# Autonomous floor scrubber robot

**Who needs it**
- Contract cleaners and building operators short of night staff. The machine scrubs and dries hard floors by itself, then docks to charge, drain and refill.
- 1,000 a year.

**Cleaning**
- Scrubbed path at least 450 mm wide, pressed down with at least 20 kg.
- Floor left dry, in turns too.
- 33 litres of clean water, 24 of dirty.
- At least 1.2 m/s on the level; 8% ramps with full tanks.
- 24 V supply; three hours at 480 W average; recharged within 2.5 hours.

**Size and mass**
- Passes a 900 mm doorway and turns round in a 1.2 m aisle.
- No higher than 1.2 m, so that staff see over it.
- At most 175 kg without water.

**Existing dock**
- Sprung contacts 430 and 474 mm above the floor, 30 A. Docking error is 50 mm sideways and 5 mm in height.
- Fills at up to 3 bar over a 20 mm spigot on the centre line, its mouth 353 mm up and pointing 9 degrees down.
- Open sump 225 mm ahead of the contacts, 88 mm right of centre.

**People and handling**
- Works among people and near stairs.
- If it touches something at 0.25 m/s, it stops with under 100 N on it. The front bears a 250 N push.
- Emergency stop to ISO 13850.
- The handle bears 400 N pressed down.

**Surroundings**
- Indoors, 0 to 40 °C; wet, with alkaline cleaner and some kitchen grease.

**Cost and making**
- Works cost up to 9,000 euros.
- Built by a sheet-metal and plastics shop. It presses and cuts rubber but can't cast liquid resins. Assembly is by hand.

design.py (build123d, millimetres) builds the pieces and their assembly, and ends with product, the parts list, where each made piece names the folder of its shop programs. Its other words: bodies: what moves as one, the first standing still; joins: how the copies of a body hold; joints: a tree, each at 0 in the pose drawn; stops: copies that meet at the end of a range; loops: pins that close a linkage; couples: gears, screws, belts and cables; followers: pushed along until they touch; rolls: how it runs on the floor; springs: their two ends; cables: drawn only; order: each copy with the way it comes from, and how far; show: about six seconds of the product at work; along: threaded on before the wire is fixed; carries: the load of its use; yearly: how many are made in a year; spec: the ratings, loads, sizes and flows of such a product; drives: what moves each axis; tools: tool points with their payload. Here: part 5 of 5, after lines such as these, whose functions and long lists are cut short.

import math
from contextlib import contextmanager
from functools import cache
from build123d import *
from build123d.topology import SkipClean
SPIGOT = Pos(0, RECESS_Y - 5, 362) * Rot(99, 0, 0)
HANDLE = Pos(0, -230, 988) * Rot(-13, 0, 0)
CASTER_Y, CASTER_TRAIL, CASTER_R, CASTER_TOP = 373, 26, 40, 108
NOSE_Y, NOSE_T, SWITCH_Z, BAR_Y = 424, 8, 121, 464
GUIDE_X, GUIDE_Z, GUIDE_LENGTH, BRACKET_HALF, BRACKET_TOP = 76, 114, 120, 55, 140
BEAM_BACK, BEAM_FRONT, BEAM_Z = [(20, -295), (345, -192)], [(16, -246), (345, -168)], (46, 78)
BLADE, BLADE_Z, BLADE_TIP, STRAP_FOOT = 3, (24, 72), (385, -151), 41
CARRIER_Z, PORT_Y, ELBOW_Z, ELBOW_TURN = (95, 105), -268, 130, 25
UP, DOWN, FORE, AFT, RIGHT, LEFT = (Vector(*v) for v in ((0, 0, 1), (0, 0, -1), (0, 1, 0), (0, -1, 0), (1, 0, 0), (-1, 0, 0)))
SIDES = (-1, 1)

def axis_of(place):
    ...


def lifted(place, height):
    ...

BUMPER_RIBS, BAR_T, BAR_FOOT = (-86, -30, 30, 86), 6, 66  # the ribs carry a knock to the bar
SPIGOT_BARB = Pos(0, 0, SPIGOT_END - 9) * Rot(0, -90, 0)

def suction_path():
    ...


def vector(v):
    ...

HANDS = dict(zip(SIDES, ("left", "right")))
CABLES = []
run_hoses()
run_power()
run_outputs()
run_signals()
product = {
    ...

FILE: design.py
    "drives": [*({"joint": f"{HANDS[s]} wheel", "by": [f"Wheel stator-{k}", f"Wheel rotor-{k}"], "rated": 10, "peak": 25, "speed": 1070, "brake": True} for k, s in enumerate(SIDES, 1)),
               *({"joint": f"{HANDS[s]} brush", "by": [f"Brush motor-{k}", f"Brush shaft-{k}"], "rated": 5, "peak": 10, "speed": 1440} for k, s in enumerate(SIDES, 1)),
               {"joint": "deck lift", "by": ["Deck actuator-1", "Deck rod-1"], "rated": 750, "peak": 1000, "speed": 10, "brake": True},
               {"joint": "squeegee lift", "by": ["Squeegee actuator-1", "Squeegee rod-1"], "rated": 300, "peak": 400, "speed": 5, "brake": True}],
    "tools": [{"on": "Clean tank-1", "at": [0, -37, 615], "payload_kg": 33}, {"on": "Recovery tank-1", "at": [0, 181, 594], "payload_kg": 24}],  # the water
    "carries": [{"on": ["Clean tank-1"], "newtons": 330}, {"on": ["Recovery tank-1"], "newtons": 240}],
    # Battery rail, 24 V, 80 A fuse (8 mm): main contactor; control board; the charging socket, which is always connected, so that a flat battery can be revived;
    #   charge contactor, which keeps the strips dead until the dock sensor answers (30 A, 6 mm single cores).
    # Motor rail, 24 V behind the main contactor, 6 mm single cores: wheel drive (2 x 10 A, 25 A peak) and control board (32 A).
    #   Wheel drive: each hub motor, its encoder and its brake by one 8 mm hybrid cable (3 x 1.5 mm2 and signal cores) through the hollow axle.
    #   Control board, low-side switches with shunts, each behind a blade fuse: brush motors 2 x 6.3 A (10 A) and vacuum motor 12.5 A (20 A), all 6 mm.
    #   Control board, low-side switches behind a 6.3 A fuse: two pumps 1 A; dosing, fill and drain valve 0.2 A; both brakes 0.85 A, by the wheel drive's terminals (all 4 mm).
    #   Control board, H-bridges: deck actuator 1.25 A and squeegee actuator 0.6 A, each with its potentiometer (5 mm).
    # Logic rail, 24 V, 7.5 A fuse, 10 A plugs and key switch (6 mm), 3.4 A in use and 5.9 A at most: contactor coils and status light (3 mm),
    #   the converter (5 mm) and the board's 5 V regulator. On charge the rails reach 29.2 V.
    # 12 V 10 A from the converter: computer, and through it screen and 3D lidar (5 mm).
    # 5 V 1 A on the board: sonars, dock sensor, thumb control, level switches and bumper switch (4 mm, two cores), each on an input of its own; the switches close to ground.
    # CAN links computer, board, wheel drive and battery (4 mm); a TVS array guards the board's socket. The bus and the three switches have PH plugs, which fit no socket with a supply on it.
    # The stop button's two break contacts (4 mm) open the main contactor's coil and the brakes' feed; the computer stays on. There is no fan but the vacuum motor's own.
    # Turned to push, the key cuts the logic rail and frees both brakes straight from the battery rail (2 A fuse), whatever stop button, contactor and processor do.
    # The float switches report full tanks; what is left of the clean water is reckoned from the dosing pump's running time.
    "cables": CABLES,  # plugs, cable ties, hose tees and clamps, and the lift rope's eye and nipple are not drawn
    "show": [{"move": {"caster swivel": 90, "deck lift": 29, "squeegee lift": 12}, "seconds": 1.5},
             {"move": {"roll": 450, "caster wheel": math.degrees(450 / CASTER_R), "left brush": 1080, "right brush": 1080, "squeegee swing": 6}, "seconds": 1.5, "steady": True},
             {"move": {"roll": 900, "caster wheel": math.degrees(900 / CASTER_R), "left brush": 2160, "right brush": 2160, "squeegee swing": 0}, "seconds": 1.5, "steady": True},
             {"move": {"deck lift": 0, "squeegee lift": 0, "lid": 70}, "seconds": 1.5}],
    "spec": {"grams": 157000, "size": [2 * BLADE_TIP[0] + 5, 820, 1070], "volts": 24, "watts": 480, "run_hours": 3,
             "flows": [{"of": "air", "bar": 0.1, "in": [0, PORT_Y, BEAM_Z[1] + 2], "out": vector(suction_path() @ 0.98), "bore": 20},
                       {"of": "water", "bar": 3, "in": vector(lifted(SPIGOT, 56).position), "out": vector(lifted(SPIGOT * SPIGOT_BARB, 30).position), "bore": 8}],
             "loads": [{"on": "Handle core-1", "newtons": 400, "way": vector(-axis_of(HANDLE)), "at": vector(HANDLE.position)},
                       {"on": "Bumper bar-1", "newtons": 250, "way": vector(AFT), "at": [0, BAR_Y + BAR_T, GUIDE_Z]}]}}
